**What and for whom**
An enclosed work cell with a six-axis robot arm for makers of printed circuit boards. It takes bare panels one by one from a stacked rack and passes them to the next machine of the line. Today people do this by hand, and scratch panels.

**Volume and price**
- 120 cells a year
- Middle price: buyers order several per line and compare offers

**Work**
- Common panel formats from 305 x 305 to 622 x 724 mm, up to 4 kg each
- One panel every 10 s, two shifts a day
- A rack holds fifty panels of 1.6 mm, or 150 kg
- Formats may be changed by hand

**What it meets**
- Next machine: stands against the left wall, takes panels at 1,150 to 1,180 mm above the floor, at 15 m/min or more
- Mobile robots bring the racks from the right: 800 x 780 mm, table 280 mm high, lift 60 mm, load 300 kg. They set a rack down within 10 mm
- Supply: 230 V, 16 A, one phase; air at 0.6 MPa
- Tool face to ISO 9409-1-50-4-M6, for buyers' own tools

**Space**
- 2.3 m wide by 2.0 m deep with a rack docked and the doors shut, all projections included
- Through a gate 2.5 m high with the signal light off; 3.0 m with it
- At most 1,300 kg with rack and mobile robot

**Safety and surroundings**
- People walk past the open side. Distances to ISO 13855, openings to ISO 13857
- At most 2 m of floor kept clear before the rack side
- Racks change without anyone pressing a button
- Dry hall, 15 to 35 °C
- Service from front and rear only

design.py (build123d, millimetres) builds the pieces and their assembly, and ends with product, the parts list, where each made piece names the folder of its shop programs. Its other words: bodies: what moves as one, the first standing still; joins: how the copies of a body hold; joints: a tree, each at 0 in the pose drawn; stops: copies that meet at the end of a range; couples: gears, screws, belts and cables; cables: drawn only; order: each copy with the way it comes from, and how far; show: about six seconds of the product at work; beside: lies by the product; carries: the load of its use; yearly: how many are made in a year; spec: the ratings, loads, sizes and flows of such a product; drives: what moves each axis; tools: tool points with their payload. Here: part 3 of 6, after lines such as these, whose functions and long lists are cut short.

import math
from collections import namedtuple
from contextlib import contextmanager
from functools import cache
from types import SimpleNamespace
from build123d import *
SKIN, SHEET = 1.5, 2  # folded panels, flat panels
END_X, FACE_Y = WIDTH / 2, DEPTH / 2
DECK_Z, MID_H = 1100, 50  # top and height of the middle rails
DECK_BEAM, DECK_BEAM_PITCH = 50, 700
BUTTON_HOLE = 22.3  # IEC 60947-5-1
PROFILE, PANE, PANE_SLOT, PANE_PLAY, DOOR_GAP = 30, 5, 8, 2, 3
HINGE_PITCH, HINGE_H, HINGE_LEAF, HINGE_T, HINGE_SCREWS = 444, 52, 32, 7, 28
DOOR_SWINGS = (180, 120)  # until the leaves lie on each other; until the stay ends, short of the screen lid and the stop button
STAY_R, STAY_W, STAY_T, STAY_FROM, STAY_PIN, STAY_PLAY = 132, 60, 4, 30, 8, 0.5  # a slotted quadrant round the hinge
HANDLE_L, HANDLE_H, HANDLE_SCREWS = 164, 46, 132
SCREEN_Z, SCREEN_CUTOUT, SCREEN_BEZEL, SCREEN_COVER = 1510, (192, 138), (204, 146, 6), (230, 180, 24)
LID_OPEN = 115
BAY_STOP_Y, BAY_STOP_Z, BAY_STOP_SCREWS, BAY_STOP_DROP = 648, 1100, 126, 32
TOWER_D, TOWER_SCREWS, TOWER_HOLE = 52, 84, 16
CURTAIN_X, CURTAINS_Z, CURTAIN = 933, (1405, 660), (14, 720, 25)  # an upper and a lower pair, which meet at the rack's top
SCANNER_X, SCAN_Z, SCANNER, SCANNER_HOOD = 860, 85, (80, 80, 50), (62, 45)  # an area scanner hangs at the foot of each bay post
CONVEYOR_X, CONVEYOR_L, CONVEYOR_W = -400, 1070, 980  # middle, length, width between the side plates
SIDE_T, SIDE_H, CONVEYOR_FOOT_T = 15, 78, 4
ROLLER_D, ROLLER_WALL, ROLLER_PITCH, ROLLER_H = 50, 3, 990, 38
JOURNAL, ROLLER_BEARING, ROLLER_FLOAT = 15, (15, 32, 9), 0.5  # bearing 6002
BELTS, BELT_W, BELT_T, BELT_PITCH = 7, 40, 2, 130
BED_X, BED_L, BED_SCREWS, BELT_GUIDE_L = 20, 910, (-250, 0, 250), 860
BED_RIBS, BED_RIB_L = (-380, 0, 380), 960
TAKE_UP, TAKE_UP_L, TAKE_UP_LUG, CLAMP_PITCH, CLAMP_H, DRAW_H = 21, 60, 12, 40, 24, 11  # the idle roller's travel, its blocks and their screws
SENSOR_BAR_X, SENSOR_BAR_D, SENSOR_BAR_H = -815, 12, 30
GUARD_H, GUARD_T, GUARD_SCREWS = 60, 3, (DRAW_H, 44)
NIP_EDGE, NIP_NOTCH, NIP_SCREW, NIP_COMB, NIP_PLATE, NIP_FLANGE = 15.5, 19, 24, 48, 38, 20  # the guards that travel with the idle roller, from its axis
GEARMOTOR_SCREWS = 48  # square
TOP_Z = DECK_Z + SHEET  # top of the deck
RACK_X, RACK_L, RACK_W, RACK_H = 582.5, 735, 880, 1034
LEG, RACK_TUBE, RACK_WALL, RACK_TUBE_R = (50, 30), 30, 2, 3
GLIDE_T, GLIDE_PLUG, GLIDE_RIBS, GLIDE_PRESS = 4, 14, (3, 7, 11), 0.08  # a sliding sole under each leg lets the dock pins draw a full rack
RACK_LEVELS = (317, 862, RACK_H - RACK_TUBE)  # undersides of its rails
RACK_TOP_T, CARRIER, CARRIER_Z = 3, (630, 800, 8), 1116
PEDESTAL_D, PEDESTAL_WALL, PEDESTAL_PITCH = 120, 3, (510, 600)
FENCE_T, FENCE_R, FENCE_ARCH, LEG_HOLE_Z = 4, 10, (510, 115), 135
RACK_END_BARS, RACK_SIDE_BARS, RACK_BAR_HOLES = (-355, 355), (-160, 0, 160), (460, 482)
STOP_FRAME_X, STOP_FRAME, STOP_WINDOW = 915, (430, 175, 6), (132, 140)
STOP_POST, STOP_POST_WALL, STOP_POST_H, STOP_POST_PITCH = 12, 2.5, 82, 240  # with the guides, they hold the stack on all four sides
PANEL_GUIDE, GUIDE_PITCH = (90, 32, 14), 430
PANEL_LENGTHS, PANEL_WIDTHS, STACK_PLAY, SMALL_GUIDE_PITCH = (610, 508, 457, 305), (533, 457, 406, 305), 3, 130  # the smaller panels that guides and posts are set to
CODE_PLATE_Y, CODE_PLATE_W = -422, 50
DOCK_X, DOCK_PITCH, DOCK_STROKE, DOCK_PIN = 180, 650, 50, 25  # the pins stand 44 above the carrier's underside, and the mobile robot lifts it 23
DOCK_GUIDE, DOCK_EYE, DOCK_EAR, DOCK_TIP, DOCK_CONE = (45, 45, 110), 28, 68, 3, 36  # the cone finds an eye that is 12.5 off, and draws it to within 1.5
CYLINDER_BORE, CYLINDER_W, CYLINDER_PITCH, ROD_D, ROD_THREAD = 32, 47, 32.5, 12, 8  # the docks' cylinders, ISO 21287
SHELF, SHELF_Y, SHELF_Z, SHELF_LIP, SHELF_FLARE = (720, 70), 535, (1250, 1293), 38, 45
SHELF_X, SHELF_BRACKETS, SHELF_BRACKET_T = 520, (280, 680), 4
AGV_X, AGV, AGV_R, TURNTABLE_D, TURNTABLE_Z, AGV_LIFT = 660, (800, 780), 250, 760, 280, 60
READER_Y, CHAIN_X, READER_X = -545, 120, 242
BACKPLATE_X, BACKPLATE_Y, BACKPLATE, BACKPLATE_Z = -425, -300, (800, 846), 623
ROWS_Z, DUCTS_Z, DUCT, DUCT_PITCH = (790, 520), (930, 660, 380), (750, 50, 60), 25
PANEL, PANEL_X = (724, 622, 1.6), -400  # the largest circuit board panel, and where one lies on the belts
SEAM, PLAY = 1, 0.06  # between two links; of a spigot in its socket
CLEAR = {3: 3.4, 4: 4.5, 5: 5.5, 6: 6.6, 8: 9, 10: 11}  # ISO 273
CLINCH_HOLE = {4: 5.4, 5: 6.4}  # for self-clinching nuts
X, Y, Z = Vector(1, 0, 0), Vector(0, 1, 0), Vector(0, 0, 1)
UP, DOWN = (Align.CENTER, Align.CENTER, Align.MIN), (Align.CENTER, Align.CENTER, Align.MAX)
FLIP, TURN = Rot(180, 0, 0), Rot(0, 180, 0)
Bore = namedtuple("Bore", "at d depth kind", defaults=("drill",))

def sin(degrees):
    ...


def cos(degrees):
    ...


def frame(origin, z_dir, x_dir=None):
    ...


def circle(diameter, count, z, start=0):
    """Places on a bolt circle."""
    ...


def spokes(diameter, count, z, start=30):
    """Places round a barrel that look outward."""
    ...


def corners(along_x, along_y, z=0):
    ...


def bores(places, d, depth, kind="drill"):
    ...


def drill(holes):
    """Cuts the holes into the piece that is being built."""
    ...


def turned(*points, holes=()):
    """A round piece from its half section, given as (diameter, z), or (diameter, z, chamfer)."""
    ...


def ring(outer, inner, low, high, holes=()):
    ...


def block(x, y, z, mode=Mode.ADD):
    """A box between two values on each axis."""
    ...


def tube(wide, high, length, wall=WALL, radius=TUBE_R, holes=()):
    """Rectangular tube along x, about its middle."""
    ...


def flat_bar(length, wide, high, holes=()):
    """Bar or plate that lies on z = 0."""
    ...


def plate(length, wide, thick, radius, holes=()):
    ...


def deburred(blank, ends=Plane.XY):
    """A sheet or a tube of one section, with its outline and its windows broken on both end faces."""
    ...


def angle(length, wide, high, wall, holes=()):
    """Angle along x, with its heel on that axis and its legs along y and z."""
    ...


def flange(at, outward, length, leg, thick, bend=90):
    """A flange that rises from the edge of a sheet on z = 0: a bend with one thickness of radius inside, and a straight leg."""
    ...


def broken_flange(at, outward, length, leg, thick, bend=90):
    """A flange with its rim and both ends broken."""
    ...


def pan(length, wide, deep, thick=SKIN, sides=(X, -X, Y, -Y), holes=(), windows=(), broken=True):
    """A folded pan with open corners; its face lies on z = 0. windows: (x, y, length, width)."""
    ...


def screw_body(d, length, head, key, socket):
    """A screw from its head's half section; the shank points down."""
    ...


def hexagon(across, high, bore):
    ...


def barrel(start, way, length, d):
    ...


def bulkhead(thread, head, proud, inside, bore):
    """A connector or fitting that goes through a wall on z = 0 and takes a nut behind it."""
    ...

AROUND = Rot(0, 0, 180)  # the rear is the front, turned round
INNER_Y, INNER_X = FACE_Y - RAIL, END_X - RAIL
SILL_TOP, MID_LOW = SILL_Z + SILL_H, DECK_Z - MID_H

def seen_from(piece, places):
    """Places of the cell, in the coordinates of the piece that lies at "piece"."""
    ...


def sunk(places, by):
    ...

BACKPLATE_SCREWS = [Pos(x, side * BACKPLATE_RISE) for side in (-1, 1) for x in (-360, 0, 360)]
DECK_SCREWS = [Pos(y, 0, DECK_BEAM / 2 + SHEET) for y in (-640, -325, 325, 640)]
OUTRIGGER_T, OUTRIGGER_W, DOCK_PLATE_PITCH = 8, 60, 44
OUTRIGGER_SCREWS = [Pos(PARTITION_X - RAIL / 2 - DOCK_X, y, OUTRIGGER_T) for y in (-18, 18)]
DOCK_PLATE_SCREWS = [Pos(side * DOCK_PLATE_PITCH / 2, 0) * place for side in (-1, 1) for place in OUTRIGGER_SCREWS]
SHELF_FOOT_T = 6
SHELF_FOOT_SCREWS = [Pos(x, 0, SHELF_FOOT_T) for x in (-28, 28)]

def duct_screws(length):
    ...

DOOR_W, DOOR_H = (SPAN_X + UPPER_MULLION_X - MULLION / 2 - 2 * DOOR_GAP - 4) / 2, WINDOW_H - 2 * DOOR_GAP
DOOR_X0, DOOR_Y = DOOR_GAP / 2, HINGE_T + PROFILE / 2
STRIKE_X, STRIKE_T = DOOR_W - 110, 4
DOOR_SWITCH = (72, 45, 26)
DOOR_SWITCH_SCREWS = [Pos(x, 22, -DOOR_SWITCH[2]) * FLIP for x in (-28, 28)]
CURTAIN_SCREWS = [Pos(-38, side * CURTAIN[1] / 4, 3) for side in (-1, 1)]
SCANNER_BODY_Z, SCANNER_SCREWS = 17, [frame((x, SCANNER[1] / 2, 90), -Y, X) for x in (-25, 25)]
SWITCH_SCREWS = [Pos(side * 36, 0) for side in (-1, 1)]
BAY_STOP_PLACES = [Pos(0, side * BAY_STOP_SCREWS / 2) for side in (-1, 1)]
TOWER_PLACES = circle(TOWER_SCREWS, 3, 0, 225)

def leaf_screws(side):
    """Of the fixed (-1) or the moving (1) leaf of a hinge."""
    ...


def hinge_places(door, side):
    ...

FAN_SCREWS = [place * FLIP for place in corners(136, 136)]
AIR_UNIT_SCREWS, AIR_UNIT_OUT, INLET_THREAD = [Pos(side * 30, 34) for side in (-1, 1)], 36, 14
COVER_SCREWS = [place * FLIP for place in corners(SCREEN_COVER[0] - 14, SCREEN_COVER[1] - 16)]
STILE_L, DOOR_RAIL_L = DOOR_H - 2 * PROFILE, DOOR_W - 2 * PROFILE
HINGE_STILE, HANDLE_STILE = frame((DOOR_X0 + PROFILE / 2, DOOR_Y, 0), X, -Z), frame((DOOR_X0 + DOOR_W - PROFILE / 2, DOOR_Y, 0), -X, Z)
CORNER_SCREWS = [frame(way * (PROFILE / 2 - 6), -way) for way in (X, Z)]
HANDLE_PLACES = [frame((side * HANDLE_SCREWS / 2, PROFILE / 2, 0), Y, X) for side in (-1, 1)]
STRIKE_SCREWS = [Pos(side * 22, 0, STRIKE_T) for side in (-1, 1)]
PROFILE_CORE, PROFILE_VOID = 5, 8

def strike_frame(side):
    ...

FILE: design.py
def profile_section():
    with BuildSketch() as section:
        RectangleRounded(PROFILE, PROFILE, 1.5)
        Circle(PROFILE_CORE / 2, mode=Mode.SUBTRACT)
        with GridLocations(PROFILE - PROFILE_VOID - 5, PROFILE - PROFILE_VOID - 5, 2, 2):
            RectangleRounded(PROFILE_VOID, PROFILE_VOID, 1, mode=Mode.SUBTRACT)
        with Locations((0, PROFILE / 2)):
            Rectangle(PANE + 0.3, 2 * PANE_SLOT, mode=Mode.SUBTRACT)
    return section.sketch


def profile_holes(name):
    length = DOOR_RAIL_L if name == "rail" else STILE_L
    return bores([frame(way * length / 2, way) for way in (X, -X)], 6, 16, "tap") + {
        "hinge": bores(seen_from(HINGE_STILE, hinge_places(Location(), 1)), 5, 8.5, "blind"),
        "handle": bores(HANDLE_PLACES, CLEAR[6], PROFILE),
        "rail": bores(sunk([strike_frame(side) * place for side in (-1, 1) for place in STRIKE_SCREWS], STRIKE_T), 4, 8, "blind"),
    }[name]


def door_profile(length, holes):
    with BuildPart() as piece:
        extrude(Plane.YZ * profile_section(), amount=length / 2, both=True)
        drill(holes)
    return piece.part


def make_hinge_stile():
    return door_profile(STILE_L, profile_holes("hinge"))


def make_handle_stile():
    return door_profile(STILE_L, profile_holes("handle"))


def make_door_rail():
    return door_profile(DOOR_RAIL_L, profile_holes("rail"))


def make_door_corner():
    with BuildPart() as cube:
        Box(PROFILE, PROFILE, PROFILE)
        chamfer(cube.edges(), 0.8)
        drill(bores(CORNER_SCREWS, CLEAR[6], 6) + bores([place * FLIP for place in CORNER_SCREWS], 11, PROFILE))
    return cube.part


def make_pane():
    with BuildPart() as pane:
        with BuildSketch() as outline:
            Rectangle(DOOR_RAIL_L + 2 * PANE_SLOT - PANE_PLAY, STILE_L + 2 * PANE_SLOT - PANE_PLAY)
            chamfer(outline.vertices(), 2 * PANE_SLOT)  # past the corner cubes
        extrude(amount=PANE)
    return pane.part


def make_fixed_leaf():
    with BuildPart() as leaf:
        block((-HINGE_LEAF, -6.3), (0, HINGE_T), (-HINGE_H / 2, HINGE_H / 2))
        fillet(leaf.edges().filter_by(Axis.Y).group_by(Axis.X)[0], 4)
        for side in (-1, 1):
            add(ring(12, 1, *sorted((side * 12.1, side * HINGE_H / 2))))
            block((-7, -2), (0, 5), (side * 12.1, side * HINGE_H / 2))
        Cylinder(2.5, HINGE_H)
        drill(bores(leaf_screws(-1), 5, HINGE_T, "sunk"))
    return leaf.part


def make_moving_leaf():
    with BuildPart() as leaf:
        block((6.3, HINGE_LEAF), (0, HINGE_T), (-HINGE_H / 2, HINGE_H / 2))
        fillet(leaf.edges().filter_by(Axis.Y).group_by(Axis.X)[-1], 4)
        add(ring(12, 5.06, -12, 12))
        block((3, 7), (0, 5), (-12, 12))
        drill(bores(leaf_screws(1), 5, HINGE_T, "sunk"))
    return leaf.part


def handle_threads():
    return bores([Pos(side * HANDLE_SCREWS / 2, 0) * FLIP for side in (-1, 1)], 6, 13)


def make_handle():
    half, foot = HANDLE_L / 2, HANDLE_SCREWS - HANDLE_L / 2 - 3
    with BuildPart() as handle:
        with BuildSketch(Plane.XZ):
            Polygon((-half, 0), (-foot, 0), (-foot, HANDLE_H - 14), (foot, HANDLE_H - 14), (foot, 0), (half, 0), (half, 14), (half - 30, HANDLE_H), (30 - half, HANDLE_H), (-half, 14), align=None)
        extrude(amount=13, both=True)
        chamfer([edge for edge in handle.edges() if edge.center().Z > 1 and abs(edge.center().Y) > 12], 1.5)
        drill(handle_threads())
    return handle.part


def make_door_strike():
    return plate(60, 24, STRIKE_T, 3, bores(STRIKE_SCREWS, 4, STRIKE_T, "sunk"))


def make_door_switch():
    wide, deep, high = DOOR_SWITCH
    with BuildPart() as switch:
        block((-wide / 2, wide / 2), (0, deep), (-high, 0))
        fillet(switch.edges().filter_by(Axis.Z), 3)
        add(barrel((wide / 2, deep - 10, -16), X, 10, 10))
        drill(bores(DOOR_SWITCH_SCREWS, CLEAR[4], high))
    return switch.part


STAY_TAB_X, STAY_TAB_L, STAY_TAB_H = 2 * DOOR_X0 + DOOR_W - STRIKE_X, 64, 22
STAY_PLACES = sunk([frame((STAY_TAB_X, HINGE_T + PROFILE, PROFILE / 2 - 2), Y, X) * place for place in STRIKE_SCREWS], STRIKE_T - STAY_T)


def door_stay_holes():
    return bores(STAY_PLACES, CLEAR[4], STAY_T)


def make_door_stay():
    """Screwed to the top rail, it swings with the door until its slot ends on a pin in the lintel."""
    heel, overrun = HINGE_T + PROFILE + 2 * STAY_T, math.degrees(STAY_PLAY / STAY_R)
    root = [(r * cos(STAY_FROM + 15), r * sin(STAY_FROM + 15)) for r in (STAY_R + STAY_W / 2 - 1, STAY_R - STAY_W / 2 + 1)]
    with BuildPart() as stay:
        with BuildSketch():
            with BuildLine(mode=Mode.PRIVATE):
                arc = CenterArc((0, 0), STAY_R, STAY_FROM, DOOR_SWINGS[1] - overrun)
            SlotArc(arc, STAY_W)
            Polygon((STAY_TAB_X - STAY_TAB_L / 2, heel), (STAY_TAB_X + STAY_TAB_L / 2, heel), *root, align=None)
            with Locations((STAY_TAB_X, heel)):
                Rectangle(STAY_TAB_L, STAY_W, align=(Align.CENTER, Align.MAX), mode=Mode.SUBTRACT)
            SlotArc(arc, STAY_PIN + 2 * STAY_PLAY, mode=Mode.SUBTRACT)
        extrude(amount=STAY_T)
        add(flange(Vector(STAY_TAB_X, heel), -Y, STAY_TAB_L, STAY_TAB_H - 2 * STAY_T, STAY_T))
        drill(door_stay_holes())
    return stay.part


def make_stay_pin():  # ISO 7379
    return screw_body(6, 9.5, [(6, 0), (STAY_PIN, 0), (STAY_PIN, 10), (13, 10), (13, 15), (12, 15.5)], 4, 3.3)


# ---------------------------------------------------------------- controls; each stands on a panel's face, z = 0
def make_touch_panel():
    with BuildPart() as screen:
        add(plate(*SCREEN_BEZEL, 4))
        Box(SCREEN_CUTOUT[0] - 1, SCREEN_CUTOUT[1] - 1, 34, align=DOWN)
        block((-86, 86), (-41, 57), (SCREEN_BEZEL[2] - 1.5, SCREEN_BEZEL[2]), Mode.SUBTRACT)
    return screen.part


def make_display():
    with BuildPart() as glass:
        block((-86, 86), (-41, 57), (SCREEN_BEZEL[2] - 1.5, SCREEN_BEZEL[2] - 0.3))
    return glass.part


LID_AXIS = Pos(0, SCREEN_COVER[1] / 2 + 4, SCREEN_COVER[2] + 1.5)
LID_AT, LID_LUGS = LID_AXIS * Rot(-LID_OPEN, 0, 0), (-75, 75)


def cover_threads():
    return bores(COVER_SCREWS, 4, 10)


def make_screen_frame():
    """It clamps the touch panel's rim to the fascia."""
    wide, high, deep = SCREEN_COVER
    with BuildPart() as rim:
        add(plate(wide, high, deep, 4))
        Box(SCREEN_BEZEL[0] + 0.6, SCREEN_BEZEL[1] + 0.6, SCREEN_BEZEL[2], align=UP, mode=Mode.SUBTRACT)
        Box(SCREEN_BEZEL[0] - 6, SCREEN_BEZEL[1] - 6, deep, align=UP, mode=Mode.SUBTRACT)
        block((6 - wide / 2, wide / 2 - 6), (6 - high / 2, high / 2 - 6), (12, deep), Mode.SUBTRACT)
        for x in LID_LUGS:
            block((x - 14, x + 14), (high / 2 - 2, high / 2 + 7), (deep - 8, deep - 0.5))
            add(LID_AXIS * barrel((x - 14, 0, 0), X, 28, 7.6))
            with Locations(LID_AT * Pos(x, -4.5, 3)):
                Box(28, 13, 3)  # the open lid lies against this
        add(LID_AXIS * barrel((-wide / 2, 0, 0), X, wide, 3.02), mode=Mode.SUBTRACT)
        drill(cover_threads())
    return rim.part


def make_screen_lid():
    wide, high, _ = SCREEN_COVER
    with BuildPart() as lid:
        block((-wide / 2, wide / 2), (-high + 8, -2), (-1.5, 1.5))
        add(barrel((-100, 0, 0), X, 200, 6))
        for x in LID_LUGS:
            block((x - 14.1, x + 14.1), (-6, 4), (-4, 4), Mode.SUBTRACT)
        add(barrel((-100, 0, 0), X, 200, 3))
        block((-20, 20), (-high, -high + 9), (-1.5, 1.5))  # finger tab
    return lid.part


def make_button():
    return turned((0, 16), (22, 15.5), (28, 14), (29.5, 11), (29.5, 0), (22, 0), (22, -13), (0, -13))


def make_contact_block():
    """With the fixing ring."""
    with BuildPart() as contacts:
        add(ring(29, 22, -15, -SKIN))
        block((-15, 15), (-20, 20), (-50, -15))
        with Locations(*corners(14, 30, -50)):
            Cylinder(3, 4, align=UP, mode=Mode.SUBTRACT)  # terminal screws
    return contacts.part


def make_stop_button():
    return turned((0, 41), (24, 40), (36, 35), (40, 28), (40, 22), (18, 22), (18, 13), (29.5, 13), (29.5, 2), (22, 2), (22, -13), (0, -13))


def make_stop_guard():
    with BuildPart() as guard:
        add(turned((BUTTON_HOLE, 0), (64, 0), (64, 30, 1), (58, 30), (56, 2), (BUTTON_HOLE, 2)))
        with BuildSketch(Plane.YZ):
            with Locations((0, 34)):
                Circle(24)
        extrude(amount=40, both=True, mode=Mode.SUBTRACT)  # room for the fingers
    return guard.part


def make_bay_station():
    with BuildPart() as station:
        add(plate(32, BAY_STOP_SCREWS + 24, 8, 5, bores(sunk(BAY_STOP_PLACES, -8), CLEAR[5], 8)))
        block((-15, 15), (-52, 52), (8, 14))
    return station.part


def make_bay_stop():
    return turned((0, 14), (22, 14), (22, 20), (30, 20), (30, 34, 2), (0, 36))


TOWER_TIERS = {"Green lens": (273, 308), "Yellow lens": (318, 356), "Red lens": (366, 399)}


def make_tower_base():
    return turned((14, 0), (100, 0), (100, 6), (60, 10), (42, 12), (42, 42, 3), (22, 45), (22, 204), (32, 208), (34, 220), (TOWER_D, 238), (TOWER_D, 273), (0, 273), (0, 230), (14, 230),
                  holes=bores(sunk(TOWER_PLACES, -5), CLEAR[5], 5) + bores([Pos(0, 0, 5) * place * FLIP for place in TOWER_PLACES], 11, 6))


def tower_tier(low, high):
    return turned((0, low), (TOWER_D, low, 0.5), (TOWER_D, high, 0.5), (0, high))


def make_green_lens():
    return tower_tier(*TOWER_TIERS["Green lens"])


def make_yellow_lens():
    return tower_tier(*TOWER_TIERS["Yellow lens"])


def make_red_lens():
    return tower_tier(*TOWER_TIERS["Red lens"])


def make_tower_ring():
    return tower_tier(0, 10)


def make_tower_buzzer():
    with BuildPart() as buzzer:
        add(tower_tier(399, 441))
        with Locations(*circle(TOWER_D, 8, 422)):
            Box(5, 3, 20, align=UP, mode=Mode.SUBTRACT)
    return buzzer.part


def make_light_curtain():
    wide, length, deep = CURTAIN
    with BuildPart() as bar:
        Box(wide, length, deep, align=UP)
        block((-5, 5), (10 - length / 2, length / 2 - 10), (deep - 1, deep), Mode.SUBTRACT)  # window
        with Locations(*CURTAIN_SCREWS):
            with Locations((12, 0)):
                Box(40, 18, 3, align=DOWN)
        drill(bores(CURTAIN_SCREWS, CLEAR[5], 3))
    return bar.part


def make_area_scanner():
    """Head down on its bracket; z = 0 is the plane that it sweeps, under the sills and corners."""
    (wide, deep, _), (hood, high) = SCANNER, SCANNER_HOOD
    with BuildPart() as scanner:
        add(Pos(0, 0, SCANNER_BODY_Z) * plate(*SCANNER, 12))
        add(turned((0, SCANNER_BODY_Z), (hood, SCANNER_BODY_Z), (hood + 8, SCANNER_BODY_Z - high, 3), (0, SCANNER_BODY_Z - high)))
        block((-wide / 2, wide / 2), (deep / 2, deep / 2 + 3), (SCANNER_BODY_Z + 10, SCANNER_SCREWS[0].position.Z + 10))
        drill(bores(SCANNER_SCREWS, CLEAR[5], 3))
    return scanner.part


SWITCH_FOOT_T, SWITCH_L, SWITCH_LEAD_H = 4, 56, 15


def switch_case(wide, high):
    with BuildPart() as case:
        add(plate(SWITCH_L + 30, wide, SWITCH_FOOT_T, 3, bores(sunk(SWITCH_SCREWS, -SWITCH_FOOT_T), CLEAR[4], SWITCH_FOOT_T)))
        add(plate(SWITCH_L, wide, high, 3))
    return case.part


def make_rack_switch():
    return switch_case(26, 30)


def make_release_switch():
    with BuildPart() as switch:
        add(switch_case(SWITCH_L, 48))
        add(turned((0, 48), (29, 48), (29, 58, 2), (0, 58)))
        block((-11, 11), (-1, 1), (58, 80))  # key
    return switch.part


# ---------------------------------------------------------------- electrical compartment
# name: row, place on the rail, width, height, depth
DEVICES = {
    "Main breaker": (0, (-325,), 36, 85, 75), "Breaker": (0, (-275, -225), 36, 85, 70), "Arm breaker": (0, (-175,), 36, 85, 70), "Contactor": (0, (-100, -50), 45, 80, 85), "Safety relay": (0, (25,), 70, 100, 110),
    "Controller": (0, (150,), 130, 100, 75), "Network switch": (0, (250,), 30, 100, 70), "Terminal row": (0, (325,), 78, 60, 48),
    "Drive supply": (1, (-300,), 110, 125, 150), "Control supply": (1, (-200,), 60, 125, 115), "Buffer": (1, (-125,), 60, 125, 115), "Conveyor drive": (1, (-50,), 70, 130, 120),
    "Arm controller": (1, (50,), 100, 150, 130), "Valve terminal": (1, (200,), 120, 110, 70), "Dump valve": (1, (325,), 60, 150, 70),
}
ROWS, DUCTS = [Pos(0, z - BACKPLATE_Z) for z in ROWS_Z], [Pos(0, z - BACKPLATE_Z) for z in DUCTS_Z]
STRIP_SCREWS = duct_screws(DUCT[0])
BACKPLATE_NUTS = [at * place for at in ROWS + DUCTS for place in STRIP_SCREWS]


def make_backplate():
    return plate(*BACKPLATE, SHEET, 5, bores(sunk(BACKPLATE_SCREWS, -SHEET), CLEAR[5], SHEET) + bores(sunk(BACKPLATE_NUTS, -SHEET), CLINCH_HOLE[4], SHEET))


def make_mounting_rail():  # IEC 60715, 35 x 7.5
    half = [(13.5, 0), (13.5, 6.5), (17.5, 6.5), (17.5, 7.5), (12.5, 7.5), (12.5, 1)]
    with BuildPart() as rail:
        with BuildSketch(Plane.YZ):
            Polygon(*half, *[(-y, z) for y, z in reversed(half)], align=None)
        extrude(amount=DUCT[0] / 2, both=True)
        drill(bores(sunk(STRIP_SCREWS, -1), CLEAR[4], 1))
    return rail.part


def make_wire_duct(length):
    _, wide, deep = DUCT
    with BuildPart() as duct:
        Box(length, wide, deep, align=UP)
        block((-length, length), (2 - wide / 2, wide / 2 - 2), (2, deep), Mode.SUBTRACT)
        with Locations((0, 0, 10)):
            with GridLocations(DUCT_PITCH, 0, length // DUCT_PITCH - 1, 1):
                Box(13, 2 * wide, deep, align=UP, mode=Mode.SUBTRACT)
        drill(bores(sunk(duct_screws(length), -2), CLEAR[4], 2))
    return duct.part


def make_duct_lid(length):
    _, wide, deep = DUCT
    with BuildPart() as lid:
        block((-length / 2, length / 2), (-wide / 2 - 1.5, wide / 2 + 1.5), (deep - 6, deep + 1.5))
        block((-length, length), (-wide / 2, wide / 2), (0, deep), Mode.SUBTRACT)
    return lid.part


def make_device(name):
    """A unit that clips on the mounting rail: terminal shoulders above and below, and a raised front."""
    _, _, wide, high, deep = DEVICES[name]
    with BuildPart() as unit:
        block((-wide / 2, wide / 2), (-high / 2, high / 2), (3, max(deep - 18, 42)))
        block((-wide / 2, wide / 2), (16 - high / 2, high / 2 - 16), (8, deep))
        block((4 - wide / 2, wide / 2 - 4), (-8, 8), (deep - 2, deep), Mode.SUBTRACT)  # lever, lamps or display
        with Locations((0, 0, max(deep - 18, 42))):
            with GridLocations(14, high - 16, min(wide // 16, 6), 2):
                Cylinder(3, 5, align=DOWN, mode=Mode.SUBTRACT)  # terminal screws
        block((-wide, wide), (-17.5, 17.5), (6.5, 7.5), Mode.SUBTRACT)
        block((-wide, wide), (-15.5, 15.5), (0, 6.5), Mode.SUBTRACT)
    return unit.part


def make_earth_stud():  # ISO 13918 PT
    return turned((0, 0), (6.5, 0), (6.5, 1), (5, 1), (5, 12, 0.5), (0, 12))


def make_ring_terminal():
    with BuildPart() as lug:
        add(ring(10, 5.3, 0, 1))
        block((4, 12), (-2.5, 2.5), (0, 1))
        add(barrel((10, 0, 3), X, 12, 6))
    return lug.part


def fan_threads():
    return bores(FAN_SCREWS, 4, 8)


def make_filter_fan():
    with BuildPart() as fan:
        add(plate(152, 152, 10, 6))
        Box(122, 122, 55, align=DOWN)
        with Locations((0, 0, 3)):
            Cylinder(57, 60, align=DOWN, mode=Mode.SUBTRACT)
            with GridLocations(0, 13, 1, 9):
                Box(118, 7, 8, align=UP, mode=Mode.SUBTRACT)  # louvres
        with Locations((0, 0, -55)):
            Cylinder(24, 36, align=UP)
            with PolarLocations(40, 4):
                Box(40, 5, 4, align=UP)
        with Locations(*[place * Rot(35, 0, 0) for place in circle(76, 5, -34)]):
            Box(32, 30, 1.5)  # blades
        drill(fan_threads())
    return fan.part


def make_isolator_handle():
    with BuildPart() as handle:
        add(plate(66, 66, 6, 6))
        add(turned((0, 16), (48, 16, 2), (48, 6), (22, 6), (22, -13), (0, -13)))
        block((-6, 6), (-26, 26), (14, 34))
    return handle.part


def make_isolator():
    with BuildPart() as switch:
        add(ring(30, 22, -15, -SKIN))
        block((-25, 25), (-32, 32), (-70, -15))
    return switch.part


def make_cable_gland():
    with BuildPart() as gland:
        add(turned((8, -9), (20, -9, 0.7), (20, 0), (24, 0), (24, 27, 5), (8, 27)))
        for z, high in ((0, 6.5), (7.5, 10)):
            add(Pos(0, 0, z) * hexagon(25, high, 20))
    return gland.part


def make_air_unit():
    """Shut-off valve and filter regulator on their bracket; the bowl drains to the floor."""
    with BuildPart() as service:
        add(plate(80, 84, 2, 4, bores(sunk(AIR_UNIT_SCREWS, -2), CLEAR[5], 2)))
        block((-40, 40), (-20, 20), (2, AIR_UNIT_OUT + 20))
        add(frame((10, 0, AIR_UNIT_OUT), Y, X) * turned((0, -112), (8, -112), (8, -98), (36, -94, 6), (36, 0), (28, 0), (28, 66, 3), (0, 66)))
        add(barrel((10, 0, AIR_UNIT_OUT), Z, 36, 38))  # gauge
        block((-31, -23), (-16, 16), (AIR_UNIT_OUT, AIR_UNIT_OUT + 36))  # lockable handle
    return service.part


def make_air_inlet():
    return bulkhead(INLET_THREAD, 18, 14, 12, 6.5)


def make_air_inlet_nut():
    return hexagon(17, 4, INLET_THREAD)


def make_line_socket():
    return bulkhead(20, 24, 16, 12, 10)


MAINS_PLUG = frame((-450, FACE_Y + 65, 18.5), X, Y)


def make_mains_plug():  # CEE 7/7
    with BuildPart() as plug:
        add(turned((0, 0), (10, 0), (16, 25), (37, 40), (37, 62, 1), (0, 62)))
        with Locations((-9.5, 0, 62), (9.5, 0, 62)):
            Cylinder(2.4, 19, align=UP)
    return plug.part


# ---------------------------------------------------------------- conveyor
CONVEYOR = Pos(CONVEYOR_X, 0, TOP_Z)
SIDE_FRAMES = [frame((0, -side * CONVEYOR_W / 2, 0), side * Y, -side * X) for side in (1, -1)]  # z = 0 is the inner face, y is up
ROLLER_PLACES = [Pos(side * ROLLER_PITCH / 2, ROLLER_H) for side in (-1, 1)]
BED_Z, BED_DEPTH = ROLLER_H + ROLLER_D / 2 - 0.1, 30
BED_PLACES = [Pos(x, BED_Z - 18, -SIDE_T) * FLIP for x in BED_SCREWS]
SIDE_FOOT_PLACES = [Pos(side * DECK_BEAM_PITCH / 2 + x, 25, -SIDE_T) * FLIP for side in (-1, 1) for x in (-12, 12)]
GEARMOTOR_PLACES = [place * FLIP for place in corners(GEARMOTOR_SCREWS, GEARMOTOR_SCREWS)]
BEARING_WAY, JOURNAL_SEAT = 26, JOURNAL + 0.008  # k5, ground
ROLLER_L = CONVEYOR_W - 24
IDLE_ENDS = [side * ROLLER_PLACES[1 - k] for k, side in enumerate(SIDE_FRAMES)]
CLAMP_PLACES = [Pos(side * CLAMP_PITCH / 2, CLAMP_H - ROLLER_H) * FLIP for side in (-1, 1)]
CLAMP_SLOT, CLAMP_SLOT_CENTRES = (CLAMP_PITCH + TAKE_UP, CLEAR[6]), [(side * (ROLLER_PITCH - TAKE_UP) / 2, CLAMP_H) for side in (1, -1)]
NIP_Z, NIP_L = GUARD_H - ROLLER_H, CONVEYOR_W - 2  # the guards lie on the take-up blocks, level with the top of the end guard
NIP_AT = CONVEYOR * Pos(-ROLLER_PITCH / 2, 0, GUARD_H)
NIP_PLACES = [Pos(NIP_SCREW, side * (CONVEYOR_W - SIDE_T) / 2, SHEET) for side in (-1, 1)]
GEARBOX, GEARMOTOR_PIN_Z = (70, 68, 56), 64


def bearing_seat(place):
    return [Bore(place, ROLLER_BEARING[1], ROLLER_BEARING[2] + ROLLER_FLOAT), Bore(place, BEARING_WAY, SIDE_T)]


def side_plate_holes(k):
    """Of the front (0) or the rear (1) plate, which carries the gear motor."""
    outlet = 1 - 2 * k
    return (bores(BED_PLACES, CLEAR[5], SIDE_T) + bores(SIDE_FOOT_PLACES, 6, SIDE_T, "tap")
            + bores([ROLLER_PLACES[k] * Pos(0, 0, -SIDE_T) * place for place in GEARMOTOR_PLACES if k], 5, SIDE_T, "tap")
            + bores([frame((outlet * (CONVEYOR_X - SENSOR_BAR_X) + x, SIDE_H, -SIDE_T / 2), Y, X) for x in (-14, 14)], 5, 12, "blind")
            + bores([frame((outlet * CONVEYOR_L / 2, y, -SIDE_T / 2), outlet * X) for y in GUARD_SCREWS], 5, 11, "blind"))


def side_plate(k):
    """The drive roller's bearing sits in it; the idle roller's block is clamped through a slot."""
    with BuildPart() as side:
        with BuildSketch():
            Rectangle(CONVEYOR_L, SIDE_H, align=(Align.CENTER, Align.MIN))
            with Locations(CLAMP_SLOT_CENTRES[k]):
                SlotCenterToCenter(*CLAMP_SLOT, mode=Mode.SUBTRACT)
        extrude(amount=-SIDE_T)
        drill(bearing_seat(ROLLER_PLACES[k]) + side_plate_holes(k))
    return side.part


def make_side_plate():
    return side_plate(0)


def make_drive_side_plate():
    return side_plate(1)


def take_up_block_holes():
    return (bores(CLAMP_PLACES, 6, SIDE_T, "tap") + bores([frame((side * TAKE_UP_L / 2, DRAW_H - ROLLER_H, SIDE_T / 2), side * X) for side in (-1, 1)], 5, TAKE_UP_LUG, "tap")
            + bores([frame((side * NIP_SCREW, NIP_Z, SIDE_T / 2), Y, X) for side in (-1, 1)], 4, 10, "blind"))


def make_take_up_block():
    """About the idle roller's axis. It has a lug for the draw screw at each end, so that it serves for both sides."""
    low = DRAW_H - ROLLER_H - 7
    with BuildPart() as slide:
        with BuildSketch():
            with Locations((0, low)):
                RectangleRounded(TAKE_UP_L, NIP_Z - low, 2, align=(Align.CENTER, Align.MIN))
                RectangleRounded(TAKE_UP_L - 2 * TAKE_UP_LUG, 24, 2, mode=Mode.SUBTRACT)
        extrude(amount=SIDE_T)
        drill(bearing_seat(Pos(0, 0, SIDE_T)) + take_up_block_holes())
    return slide.part


def make_clamp_washer():  # ISO 7089 M6
    return ring(12, 6.4, 0, 1.6)


def conveyor_foot_holes():
    return [Bore(Pos(0, 25, CONVEYOR_FOOT_T), CLEAR[5], CONVEYOR_FOOT_T)] + bores([frame((x, CONVEYOR_FOOT_T, 25), Y, X) for x in (-12, 12)], CLEAR[6], CONVEYOR_FOOT_T)


def make_conveyor_foot():
    return angle(44, 40, 40, CONVEYOR_FOOT_T, conveyor_foot_holes())


def make_roller_tube():
    return ring(ROLLER_D, ROLLER_D - 2 * ROLLER_WALL, -ROLLER_L / 2, ROLLER_L / 2)


def make_idle_roller_tube():
    return ring(ROLLER_D, ROLLER_D - 2 * ROLLER_WALL, SIDE_T - ROLLER_L / 2, ROLLER_L / 2 - SIDE_T)


def stub(end, holes=()):
    """Welded into the roller; z = 0 is the inner face of its bearing."""
    mouth, plug, seat = (ROLLER_L - CONVEYOR_W) / 2, ROLLER_D - 2 * ROLLER_WALL - 0.3, ROLLER_BEARING[2]
    return turned((0, mouth - 6), (plug, mouth - 6, 0.5), (plug, mouth), (ROLLER_D - 3, mouth), (ROLLER_D - 3, mouth + 3), (19, mouth + 3), (19, 0), (JOURNAL_SEAT, 0), (JOURNAL_SEAT, seat),
                  (JOURNAL - 0.03, seat + 0.5), (JOURNAL - 0.03, end, 0.5), (0, end), holes=holes)


def drive_stub_holes():
    return [Bore(frame((JOURNAL / 2, 0, SIDE_T + GEARMOTOR_PIN_Z), X), 3.97, JOURNAL, "ream")]


def make_idle_stub():
    return stub(ROLLER_BEARING[2] + 3)


def make_drive_stub():
    return stub(SIDE_T + GEARMOTOR_PIN_Z + 8, drive_stub_holes())


def make_belt():
    with BuildPart() as belt:
        with BuildSketch(Plane.XZ):
            SlotCenterToCenter(ROLLER_PITCH, ROLLER_D + 2 * BELT_T)
            SlotCenterToCenter(ROLLER_PITCH, ROLLER_D, mode=Mode.SUBTRACT)
        extrude(amount=BELT_W / 2, both=True)
    return belt.part


BED_AT = Pos(BED_X, 0, BED_Z) * FLIP
BED_NUTS = sunk([side * place for side in SIDE_FRAMES for place in BED_PLACES], SIDE_T)


def make_slider_bed():
    return pan(BED_L, CONVEYOR_W, BED_DEPTH, sides=(Y, -Y), holes=bores(seen_from(BED_AT, BED_NUTS), CLINCH_HOLE[5], SKIN))


def make_bed_rib():  # with three, the bed sags less than 0.5 under a panel
    return rack_tube(BED_RIB_L)


BELT_GUIDE_SCREWS = DECK_SCREWS[1:3]


def make_belt_guide():
    """A comb on the deck that keeps the returning belts in their tracks."""
    top = ROLLER_H - ROLLER_D / 2 + 6
    with BuildPart() as guide:
        block((-BELT_GUIDE_L / 2, BELT_GUIDE_L / 2), (-12, 12), (0, SHEET))
        add(flange(Y * 12, Y, BELT_GUIDE_L, top - 2 * SHEET, SHEET))
        with Locations((0, 15, top - 10)):
            with GridLocations(BELT_PITCH, 0, BELTS, 1):
                Box(BELT_W + 1.6, 10, 20, align=UP, mode=Mode.SUBTRACT)
        drill(bores([Pos(place.position.X, 0, SHEET) for place in BELT_GUIDE_SCREWS], CLEAR[5], SHEET))
    return guide.part


END_GUARD = CONVEYOR * frame((-CONVEYOR_L / 2 - GUARD_T, 0, 0), X, Y)
END_GUARD_PLACES = [Pos(side * (CONVEYOR_W + SIDE_T) / 2, y) * FLIP for side in (-1, 1) for y in GUARD_SCREWS]
DRAW_PLACES = [Pos(side * (CONVEYOR_W - SIDE_T) / 2, DRAW_H) * FLIP for side in (-1, 1)]


def make_end_guard():
    """Shuts the conveyor's end under the nip comb, and bears the draw screws."""
    top = GUARD_H - 2 * GUARD_T
    with BuildPart() as guard:
        block((-CONVEYOR_W / 2 - SIDE_T, CONVEYOR_W / 2 + SIDE_T), (2, top), (0, GUARD_T))
        add(flange(Y * top, Y, CONVEYOR_W - 2 * SIDE_T - 4, 13, GUARD_T))
        drill(bores(END_GUARD_PLACES + DRAW_PLACES, CLEAR[5], GUARD_T))
    return guard.part


def make_nip_comb():
    """It follows the idle roller, 2 from it and from the belts where they run down, and laps the end guard over the whole take-up."""
    with BuildPart() as comb:
        with BuildSketch():
            with Locations((NIP_EDGE, 0)):
                Rectangle(NIP_COMB - NIP_EDGE, NIP_L, align=(Align.MIN, Align.CENTER))
            with GridLocations(0, BELT_PITCH, 1, BELTS):
                RectangleRounded(2 * NIP_NOTCH, BELT_W + 6, 1, mode=Mode.SUBTRACT)
        extrude(amount=SHEET)
        drill(bores(NIP_PLACES, CLEAR[4], SHEET))
    return deburred(comb.part)


def make_nip_plate():
    """Under the belts where they run onto the idle roller, 2 from it."""
    edge = NIP_PLATE - 2 * SHEET
    with BuildPart() as guard:
        block((NIP_EDGE, edge), (-NIP_L / 2, NIP_L / 2), (0, SHEET))
        add(Pos(0, 0, SHEET) * FLIP * flange(X * edge, X, NIP_L, NIP_FLANGE - 2 * SHEET, SHEET))
        drill(bores(NIP_PLACES, CLEAR[4], SHEET))
    return guard.part


def make_gearmotor():
    with BuildPart() as motor:
        add(plate(*GEARBOX, 6, bores(corners(GEARMOTOR_SCREWS, GEARMOTOR_SCREWS, GEARBOX[2]), CLEAR[5], GEARBOX[2]) + [Bore(Pos(0, 0, GEARBOX[2]), 25.1, GEARBOX[2])]))
        add(frame((0, GEARBOX[1] / 2, 33), Y, X) * turned((0, 0), (44, 0), (44, 6), (62, 10), (62, 110), (54, 112), (54, 130, 4), (0, 130)))
    return motor.part


def make_gearmotor_hub():
    return ring(25, JOURNAL, 1, GEARMOTOR_PIN_Z + 7, [Bore(frame((12.5, 0, GEARMOTOR_PIN_Z), X), 4, 25)])


def bar_block_holes():
    return ([Bore(frame((0, SIDE_T / 2, SENSOR_BAR_H), Y, X), SENSOR_BAR_D + 0.1, SIDE_T), Bore(Pos(0, 0, 45), 5, 45 - SENSOR_BAR_H, "tap")]
            + bores([Pos(x, 0, 45) for x in (-14, 14)], CLEAR[5], 45))


def make_bar_block():
    return flat_bar(40, SIDE_T, 45, bar_block_holes())


def make_sensor_bar():
    return turned((0, -CONVEYOR_W / 2 - SIDE_T), (SENSOR_BAR_D, -CONVEYOR_W / 2 - SIDE_T), (SENSOR_BAR_D, CONVEYOR_W / 2 + SIDE_T), (0, CONVEYOR_W / 2 + SIDE_T))


def sensor_threads():
    return [Bore(frame((-12, 0, 0), -X), 5, 7)]


def make_panel_sensor():
    """In its holder, looking down on the belts."""
    with BuildPart() as sensor:
        block((-12, 12), (-10, 10), (-12, 12))
        with BuildSketch(Plane.XZ):
            Polygon((12, -26), (30, -26), (30, 36), (12, 44), align=None)
            Polygon((-34, -12), (-12, -12), (-12, -6), (-34, -10), align=None)  # the holder's finger tab
        extrude(amount=7, both=True)
        block((29, 30), (-4, 4), (10, 28), Mode.SUBTRACT)  # lamp window
        drill([Bore(frame((0, 10, 0), Y, X), SENSOR_BAR_D + 0.1, 20)] + sensor_threads())
    return sensor.part


def make_cable_tie():
    """Round the bar and the sensor's lead."""
    with BuildPart() as tie:
        with BuildSketch():
            for band, mode in ((1, Mode.ADD), (0, Mode.SUBTRACT)):
                Circle(SENSOR_BAR_D / 2 + band, mode=mode)
                with Locations((0, SENSOR_BAR_D / 2 + 1.4)):
                    Circle(1.7 + band, mode=mode)
            with Locations((0, -SENSOR_BAR_D / 2 - 2.5)):
                Rectangle(5, 4)
        extrude(amount=1.8, both=True)
    return tie.part


def make_board_panel():
    return flat_bar(*PANEL)


# ---------------------------------------------------------------- dock, code reader and shelves
CYLINDER_SCREWS, DOCK_SCREWS = corners(CYLINDER_PITCH, CYLINDER_PITCH), corners(29, 29)
CYLINDER_AT = Pos(0, 0, -DOCK_GUIDE[2]) * FLIP  # it hangs under the guide, and pushes the pin up
CYLINDER_L, ROD_OUT, FLOATING_L = DOCK_STROKE + 44, DOCK_STROKE + 7, 26
CHAIN_AT, READER_POST_AT = Pos(CHAIN_X - DOCK_X, 0, OUTRIGGER_T), Pos(READER_X - DOCK_X, 0, OUTRIGGER_T)
CHAIN_SCREWS = [Pos(0, side * 19, 3) for side in (-1, 1)]
READER_POST_L, READER_H = 40, 50
CHAIN_RISE, CHAIN_BENDS, CHAIN_TURN = 212, (28, 45), 105


def outrigger(end, holes):
    start = min(hole.at.position.X for hole in holes) - 20
    with BuildPart() as piece:
        block((start, end), (-OUTRIGGER_W / 2, OUTRIGGER_W / 2), (0, OUTRIGGER_T))
        drill(holes)
    return piece.part


def dock_plate_holes():
    return bores(DOCK_PLATE_SCREWS, CLEAR[5], OUTRIGGER_T) + bores(sunk(DOCK_SCREWS, -OUTRIGGER_T), 5, OUTRIGGER_T, "sunk") + [Bore(FLIP, DOCK_PIN + 1, OUTRIGGER_T)]


def make_dock_plate():
    return outrigger(24, dock_plate_holes())


def dock_guide_holes():
    deep = DOCK_GUIDE[2]
    return bores(sunk(DOCK_SCREWS, -deep), 5, 14, "blind") + bores([place * FLIP for place in CYLINDER_SCREWS], 5, 18, "blind") + [Bore(Pos(0, 0, deep), DOCK_PIN + 0.02, deep, "ream")]


def make_dock_guide():
    """It takes the side load on the pin, which the cylinder's rod would not bear."""
    return flat_bar(*DOCK_GUIDE, dock_guide_holes())


def reader_plate_holes():
    return (bores(OUTRIGGER_SCREWS, CLEAR[5], OUTRIGGER_T) + [Bore(READER_POST_AT, CLEAR[6], OUTRIGGER_T), Bore(CHAIN_AT, 10, OUTRIGGER_T)]
            + bores(sunk([CHAIN_AT * place for place in CHAIN_SCREWS], 3), 4, OUTRIGGER_T, "tap"))


def make_reader_plate():
    return outrigger(READER_X - DOCK_X + 20, reader_plate_holes())


def make_dock_cylinder():
    with BuildPart() as body:
        add(plate(CYLINDER_W, CYLINDER_W, CYLINDER_L, 4, bores(sunk(CYLINDER_SCREWS, -CYLINDER_L), CLEAR[5], CYLINDER_L) + [Bore(FLIP, ROD_D + PLAY, 8)]))
        with Locations((0, 0, 8)):
            Cylinder(CYLINDER_BORE / 2, CYLINDER_L - 12, align=UP, mode=Mode.SUBTRACT)
    return body.part


def rod_threads():
    return [Bore(Pos(0, 0, -ROD_OUT) * FLIP, ROD_THREAD, 12)]


def make_dock_rod():
    """Drawn out."""
    piston, d = CYLINDER_L - 4 - DOCK_STROKE, CYLINDER_BORE - 0.1
    with BuildPart() as rod:
        add(turned((0, -ROD_OUT), (ROD_D, -ROD_OUT), (ROD_D, 8), (d, 8), (d, piston), (0, piston), holes=rod_threads()))
        for side in (-1, 1):
            block((side * 5, side * 7), (-5, 5), (-ROD_OUT, 5 - ROD_OUT), Mode.SUBTRACT)  # flats for a spanner
    return rod.part


def floating_threads():
    return [Bore(Pos(0, 0, -FLOATING_L) * FLIP, ROD_THREAD, 12)]


def make_floating_joint():
    """It lets the pin lie 0.5 off the rod's axis."""
    with BuildPart() as joint:
        add(turned((0, 9), (ROD_THREAD, 9, 0.6), (ROD_THREAD, 0), (11, 0), (11, -3), (21, -3, 1), (21, 7 - FLOATING_L, 1), (10, 7 - FLOATING_L), (10, -FLOATING_L), (0, -FLOATING_L)))
        add(Pos(0, 0, -FLOATING_L) * hexagon(13, 7, ROD_THREAD))
        drill(floating_threads())
    return joint.part


DOCK_PIN_L = DOCK_GUIDE[2] + OUTRIGGER_T + DOCK_STROKE - ROD_OUT - FLOATING_L
DOCK_THREAD = (ROD_THREAD, 11, 2, 6.2)  # size and length of the thread, width and diameter of its relief

def dock_pin_holes():
    """For a tommy bar."""
    return [Bore(frame((DOCK_PIN / 2, 0, 16 - DOCK_PIN_L), X), 4, DOCK_PIN)]


def make_dock_pin():
    (d, length, relief, neck), shank = DOCK_THREAD, DOCK_PIN - 0.07
    return turned((0, length), (d, length, 0.8), (d, relief), (neck, relief), (neck, 0), (shank, 0, 0.5), (shank, DOCK_CONE - DOCK_PIN_L), (DOCK_TIP, -DOCK_PIN_L), (0, -DOCK_PIN_L), holes=dock_pin_holes())


def reader_post_holes():
    return bores([Pos(0, 0, READER_POST_L), FLIP], 6, 14, "blind")


def make_reader_post():
    return turned((0, 0), (16, 0), (16, READER_POST_L), (0, READER_POST_L), holes=reader_post_holes())


def make_code_reader():
    with BuildPart() as reader:
        add(plate(44, 44, READER_H, 5))
        add(barrel((0, 22, READER_H / 2), Y, 8, 28))
        Cylinder(3, 10, align=DOWN)
    return reader.part


def chain_path():
    """In x and y: up, over and down onto the reader."""
    small, large = CHAIN_BENDS
    run = (READER_X - CHAIN_X - small * (1 - cos(CHAIN_TURN)) - large * (1 + cos(CHAIN_TURN))) / sin(CHAIN_TURN)
    with BuildLine() as path:
        up = Line((0, 0), (0, CHAIN_RISE))
        over = JernArc(up @ 1, up % 1, small, -CHAIN_TURN)
        across = Line(over @ 1, over @ 1 + (over % 1) * run)
        down = JernArc(across @ 1, across % 1, large, CHAIN_TURN - 180)
        Line(down @ 1, (READER_X - CHAIN_X, READER_POST_L + READER_H))
    return path.wire()


def make_cable_chain():
    path, count = chain_path(), 28
    with BuildPart() as chain:
        with BuildSketch(Plane.XZ):
            trace(path, 12)
            for k in range(count):
                at, way = path @ ((k + 0.5) / count), path % ((k + 0.5) / count)
                with Locations(Pos(at) * Rot(0, 0, math.degrees(math.atan2(way.Y, way.X)))):
                    RectangleRounded(13, 17, 3)  # a link
        extrude(amount=11, both=True)
        add(plate(20, 50, 3, 3, bores(CHAIN_SCREWS, CLEAR[4], 3)))
        with BuildSketch(Plane.XZ):
            trace(path, 8)
        extrude(amount=8, both=True, mode=Mode.SUBTRACT)
    return chain.part


def shelf_tray(broken=False):
    length, wide = SHELF
    with BuildPart() as shelf:
        Box(length, wide, SKIN, align=UP)
        for way, edge, at in ((X, wide, length), (-X, wide, length), (Y, length, wide), (-Y, length, wide)):
            form = broken_flange if broken else flange
            add(form(way * at / 2, way, edge - 2 * SKIN, SHELF_LIP, SKIN, SHELF_FLARE))
    return shelf.part


def make_shelf():
    return shelf_tray(broken=True)


def make_shelf_bracket():
    """In the plane across the shelves, from the middle of its foot."""
    tip, (low, high) = SHELF_Y - SHELF[1] / 2 - INNER_Y - 20, [z - DECK_Z - SHELF_FOOT_T for z in SHELF_Z]
    with BuildPart() as piece:
        with BuildSketch():
            Polygon((-15, 0), (15, 0), (15, high), (tip, high), (tip, high - 10), (-15, high - 12), (-15, low), (tip, low), (tip, low - 12), (-15, low - 40), align=None)
        extrude(amount=SHELF_BRACKET_T)
    return piece.part


def make_shelf_foot():
    return plate(80, 34, SHELF_FOOT_T, 4, bores(SHELF_FOOT_SCREWS, CLEAR[5], SHELF_FOOT_T))


# ---------------------------------------------------------------- rack
RACK_END_L, RACK_SIDE_L = RACK_W - 2 * LEG[1], RACK_L - 2 * LEG[0]
LEG_L, LEG_Z = RACK_H - GLIDE_T, (RACK_H + GLIDE_T) / 2
RACK_BAR_L, RACK_TOP = RACK_LEVELS[1] - RACK_LEVELS[0] - RACK_TUBE, RACK_H + RACK_TOP_T
GRID_TUBE, GRID_ROD, GRID_L = 20, 8, RACK_W - 2 * (RACK_TUBE + SKIN)
RACK_FACE_H, RACK_STILE = RACK_H - RACK_LEVELS[1], 75
GUIDE_PLACES = [Pos(side * 36, 0, PANEL_GUIDE[2]) for side in (-1, 1)]


def guides_for(length):
    """On the carrier; the y of each looks toward the stack."""
    places = corners(GUIDE_PITCH if length == PANEL[0] else SMALL_GUIDE_PITCH, length + 2 * STACK_PLAY + PANEL_GUIDE[1], CARRIER[2])
    return [place * AROUND if place.position.Y > 0 else place for place in places]


def posts_for(wide):
    return corners(wide + 2 * STACK_PLAY + STOP_POST, STOP_POST_PITCH, CARRIER[2])


def rack_tube(length, side=RACK_TUBE):
    return tube(side, side, length, RACK_WALL, RACK_TUBE_R)


def rack_leg_holes():
    return bores([frame((LEG_HOLE_Z - LEG_Z, -LEG[1] / 2, -15), -Y, X)], 10, RACK_WALL)


def make_rack_leg():
    return tube(LEG[1], LEG[0], LEG_L, RACK_WALL, RACK_TUBE_R, rack_leg_holes())


def make_rack_glide():
    """Its ribbed plug is driven into the leg, which stands on its sole."""
    bore = [side - 2 * RACK_WALL for side in LEG]
    with BuildPart() as glide:
        add(plate(*LEG, GLIDE_T, RACK_TUBE_R))
        chamfer(glide.edges().group_by(Axis.Z)[0], 1)
        with BuildSketch(Plane.XY.offset(GLIDE_T)):
            RectangleRounded(*[side - 2 for side in bore], 2)
        extrude(amount=GLIDE_PLUG)
        with BuildSketch(*[Plane.XY.offset(GLIDE_T + z) for z in GLIDE_RIBS]):
            RectangleRounded(*[side + GLIDE_PRESS for side in bore], 2)
        extrude(amount=2)
        with BuildSketch(Plane.XY.offset(GLIDE_T)):
            RectangleRounded(*[side - 6 for side in bore], 1)
        extrude(amount=GLIDE_PLUG, mode=Mode.SUBTRACT)
    return glide.part


def make_rack_end_rail():
    return rack_tube(RACK_END_L)


def make_rack_side_rail():
    return rack_tube(RACK_SIDE_L)


def rack_bar_holes():
    return bores([frame((z - RACK_LEVELS[1] + RACK_BAR_L / 2, -RACK_TUBE / 2, 0), -Y, X) for z in RACK_BAR_HOLES], 8, RACK_WALL)


def make_rack_bar():
    return tube(RACK_TUBE, RACK_TUBE, RACK_BAR_L, RACK_WALL, RACK_TUBE_R, rack_bar_holes())


def make_grid_tube():
    return rack_tube(GRID_L, GRID_TUBE)


def make_grid_rod():
    return turned((0, -RACK_SIDE_L / 2), (GRID_ROD, -RACK_SIDE_L / 2), (GRID_ROD, RACK_SIDE_L / 2), (0, RACK_SIDE_L / 2))


def make_rack_side():
    return deburred(flat_bar(RACK_SIDE_L, RACK_LEVELS[1] - RACK_LEVELS[0] + RACK_TUBE, SKIN))


def windowed(length, high, thick, windows):
    """A plate that stands on y = 0. windows: (x, y, length, height)."""
    with BuildPart() as piece:
        with BuildSketch():
            Rectangle(length, high, align=(Align.CENTER, Align.MIN))
            for x, y, along, up in windows:
                with Locations((x, y)):
                    RectangleRounded(along, up, 3, mode=Mode.SUBTRACT)
        extrude(amount=thick)
    return piece.part


def make_rack_face():
    return deburred(windowed(RACK_W, RACK_FACE_H, SKIN, [(0, RACK_FACE_H / 2, RACK_W - 2 * RACK_STILE, RACK_FACE_H - 2 * RACK_TUBE - 4)]))


def make_rack_top():
    return deburred(plate(RACK_L, RACK_W, RACK_TOP_T, 3))


def make_pedestal():
    return ring(PEDESTAL_D, PEDESTAL_D - 2 * PEDESTAL_WALL, 0, CARRIER_Z - RACK_TOP)


def carrier_holes():
    """A set of threads for each length and each width of panel."""
    guides = sunk([at * place for length in (PANEL[0], *PANEL_LENGTHS) for at in guides_for(length) for place in GUIDE_PLACES], PANEL_GUIDE[2])
    return bores(guides + [place for wide in (PANEL[1], *PANEL_WIDTHS) for place in posts_for(wide)], 6, CARRIER[2], "tap")


def make_carrier():  # with an ear for each dock pin and a lug for each stop post
    length, wide, thick = CARRIER
    reach = RACK_X - DOCK_X
    with BuildPart() as carrier:
        with BuildSketch():
            RectangleRounded(length, wide, 10)
            with GridLocations(0, STOP_POST_PITCH, 1, 2):
                RectangleRounded(PANEL[1] + 2 * (STACK_PLAY + STOP_POST) + 6, STOP_POST + 8, 5)
            for side in (-1, 1):
                with Locations((-reach / 2, side * DOCK_PITCH / 2)):
                    SlotCenterToCenter(reach, DOCK_EAR)
                with Locations((-reach, side * DOCK_PITCH / 2)):
                    Circle(DOCK_EYE / 2, mode=Mode.SUBTRACT)
        extrude(amount=thick)
        drill(carrier_holes())
    return deburred(carrier.part)


def make_panel_guide():
    """A guide block on two posts. Toward the stack, foot, posts and head are one flat face with a lead-in."""
    face, foot = PANEL_GUIDE[1] / 2, PANEL_GUIDE[2]
    with BuildPart() as guide:
        add(plate(*PANEL_GUIDE, 4, bores(GUIDE_PLACES, CLEAR[6], foot)))
        with BuildSketch(Plane.XY.offset(foot)):
            with Locations((-14, face), (14, face)):
                SlotCenterToCenter(2 * face, 12, rotation=90)
            Rectangle(*PANEL_GUIDE[:2], mode=Mode.INTERSECT)
        extrude(amount=42)
        block((-28, 28), (-face, face), (56, 84))
        block((-26, 26), (2 - face, face), (84, 88))
        block((-28, 28), (-face, face), (88, 100))
        chamfer(guide.edges().group_by(Axis.Z)[-1].sort_by(Axis.Y)[-1], 1.5)
        with Locations((0, 0, 100)):
            Cylinder(14, 13, align=UP)
        with BuildSketch(Plane.XZ.offset(face)):
            with Locations((0, 72)):
                SlotOverall(20, 5)
        extrude(amount=-3, mode=Mode.SUBTRACT)
    return guide.part


def make_stop_frame():
    length, high, thick = STOP_FRAME
    return deburred(windowed(length, high, thick, [(side * (STOP_WINDOW[0] / 2 + 29), STOP_WINDOW[1] / 2 + 4, STOP_WINDOW[0], STOP_WINDOW[1] - 4) for side in (-1, 1)]))


def make_stop_sheet():
    return windowed(STOP_FRAME[0] - 40, STOP_FRAME[1] - 12, SHEET, [])


def make_side_fence():
    """A bridge on two slotted legs."""
    with BuildPart() as fence:
        add(windowed(RACK_SIDE_L, STOP_FRAME[1], FENCE_T, [(-150, 140, 280, 28), (120, 140, 200, 28), (0, 0, FENCE_ARCH[0], 2 * FENCE_ARCH[1])] + [(side * x, 40, 10, 44) for side in (-1, 1) for x in (270, 303)]))
        fillet(fence.edges().filter_by(Axis.Z).group_by(Axis.Y)[-1], FENCE_R)
    return deburred(fence.part)


def make_stop_post():
    return ring(STOP_POST, STOP_POST - 2 * STOP_POST_WALL, 0, STOP_POST_H)


CODE_PLATE_AT = frame((READER_X, CODE_PLATE_Y, RACK_TOP), -Y, X)
TAG, TAG_AT = (44, 24, 12), Pos(0, MID_LOW + SWITCH_LEAD_H - RACK_TOP, FENCE_T)
TAG_SCREWS = [Pos(side * 15, 0) for side in (-1, 1)]


def code_plate_holes():
    return bores([TAG_AT * place for place in TAG_SCREWS], 4, FENCE_T, "tap")


def make_code_plate():
    """It holds the rack's code in front of the reader, and its tag in front of the rack switch."""
    with BuildPart() as piece:
        block((-CODE_PLATE_W / 2, CODE_PLATE_W / 2), (0, STOP_FRAME[1]), (0, FENCE_T))
        fillet(piece.edges().filter_by(Axis.Z).group_by(Axis.Y)[-1], 6)
        drill(code_plate_holes())
    return piece.part


def make_rack_tag():
    return plate(*TAG, 3, bores(sunk(TAG_SCREWS, -TAG[2]), CLEAR[4], TAG[2]))


# ---------------------------------------------------------------- mobile robot, bought complete
AGV_DECK, AGV_LIFT_TOP, AGV_WHEEL, AGV_CASTOR = 205, 250, 150, 70
AGV_WHEELS, AGV_CASTORS = [(0, -320), (0, 320)], [(x, y) for x in (-270, 270) for y in (-170, 170)]


def agv_outline(z, inset):
    with BuildSketch(Plane.XY.offset(z)) as outline:
        RectangleRounded(AGV[0] - 2 * inset, AGV[1] - 2 * inset, AGV_R - inset)
    return outline.sketch


def make_mobile_robot():
    nose = AGV[0] / 2
    steps = [(25, 8), (32, 0), (48, 0), (52, 5), (56, 2), (68, 2), (76, 14), (172, 14), (175, 18), (178, 12), (192, 12), (AGV_DECK, 34)]  # bumper, body and lid
    with BuildPart() as robot:
        loft([agv_outline(z, inset) for z, inset in steps], ruled=True)
        for end in (Location(), AROUND):
            with BuildSketch(Plane(end * frame((nose - 22, 0, 0), X, Y))):
                Polygon((-120, 168), (-70, 112), (70, 112), (120, 168), align=None)  # recess for the scanner
            extrude(amount=30, mode=Mode.SUBTRACT)
            with Locations(end * Pos(nose - 26, 0, 152)):
                Box(40, 84, 48, mode=Mode.SUBTRACT)
        for side in (-1, 1):
            corner = Pos(nose - AGV_R, side * (AGV[1] / 2 - AGV_R))
            drill(bores([corner * spokes(2 * AGV_R, 1, z, side * turn)[0] for turn in (11, 19) for z in (100, 130)], 22, 36) + [Bore(frame((nose, side * 130, 130), X), 10, 26)])  # charging contacts, lamp
            with BuildSketch(Plane.XY.offset(84)):
                add(agv_outline(0, 0))
                add(agv_outline(0, 18), mode=Mode.SUBTRACT)
                with Locations((nose, side * 215)):
                    Rectangle(260, 196, mode=Mode.INTERSECT)
            extrude(amount=70, mode=Mode.SUBTRACT)  # the sunk panel round them
        block((nose - 110, nose - 60), (-90, 90), (AGV_DECK - 12, AGV_DECK), Mode.SUBTRACT)
        for (x, y), d, wide in [(at, AGV_WHEEL, 40) for at in AGV_WHEELS] + [(at, AGV_CASTOR, 30) for at in AGV_CASTORS]:
            add(barrel((x, y - wide / 2, d / 2), Y, wide, d), mode=Mode.SUBTRACT)
    return robot.part


def make_scanner_window():
    with BuildPart() as window:
        block((AGV[0] / 2 - 46, AGV[0] / 2 - 20), (-42, 42), (128, 176))
    return window.part


def make_lift_column():
    with BuildPart() as column:
        with BuildSketch(Plane.XY.offset(AGV_DECK)):
            RectangleRounded(420, 420, 20)
        extrude(amount=AGV_LIFT_TOP - AGV_DECK)
    return column.part


def make_turntable():
    d, z = TURNTABLE_D, TURNTABLE_Z
    return turned((0, AGV_LIFT_TOP), (d, AGV_LIFT_TOP, 5), (d, z - 4, 4), (d - 70, z - 4), (d - 76, z), (d - 200, z), (d - 206, z - 4), (0, z - 4))


def make_drive_wheel():
    return turned((0, -20), (AGV_WHEEL, -20, 4), (AGV_WHEEL, 20, 4), (0, 20))


def make_castor_wheel():
    return turned((0, -15), (AGV_CASTOR, -15, 3), (AGV_CASTOR, 15, 3), (0, 15))


# ---------------------------------------------------------------- the cell: every copy, in the order in which it is fitted
PLACES, BODIES, JOINS, GROUPS, STEPS, SCREWS = {}, {"cabinet": []}, [], [], [[]], {}
SCREW_STANDARDS = {"Cap": "ISO4762", "Button": "ISO7380", "Countersunk": "ISO10642", "Set": "ISO4026", "Hex": "ISO4017"}
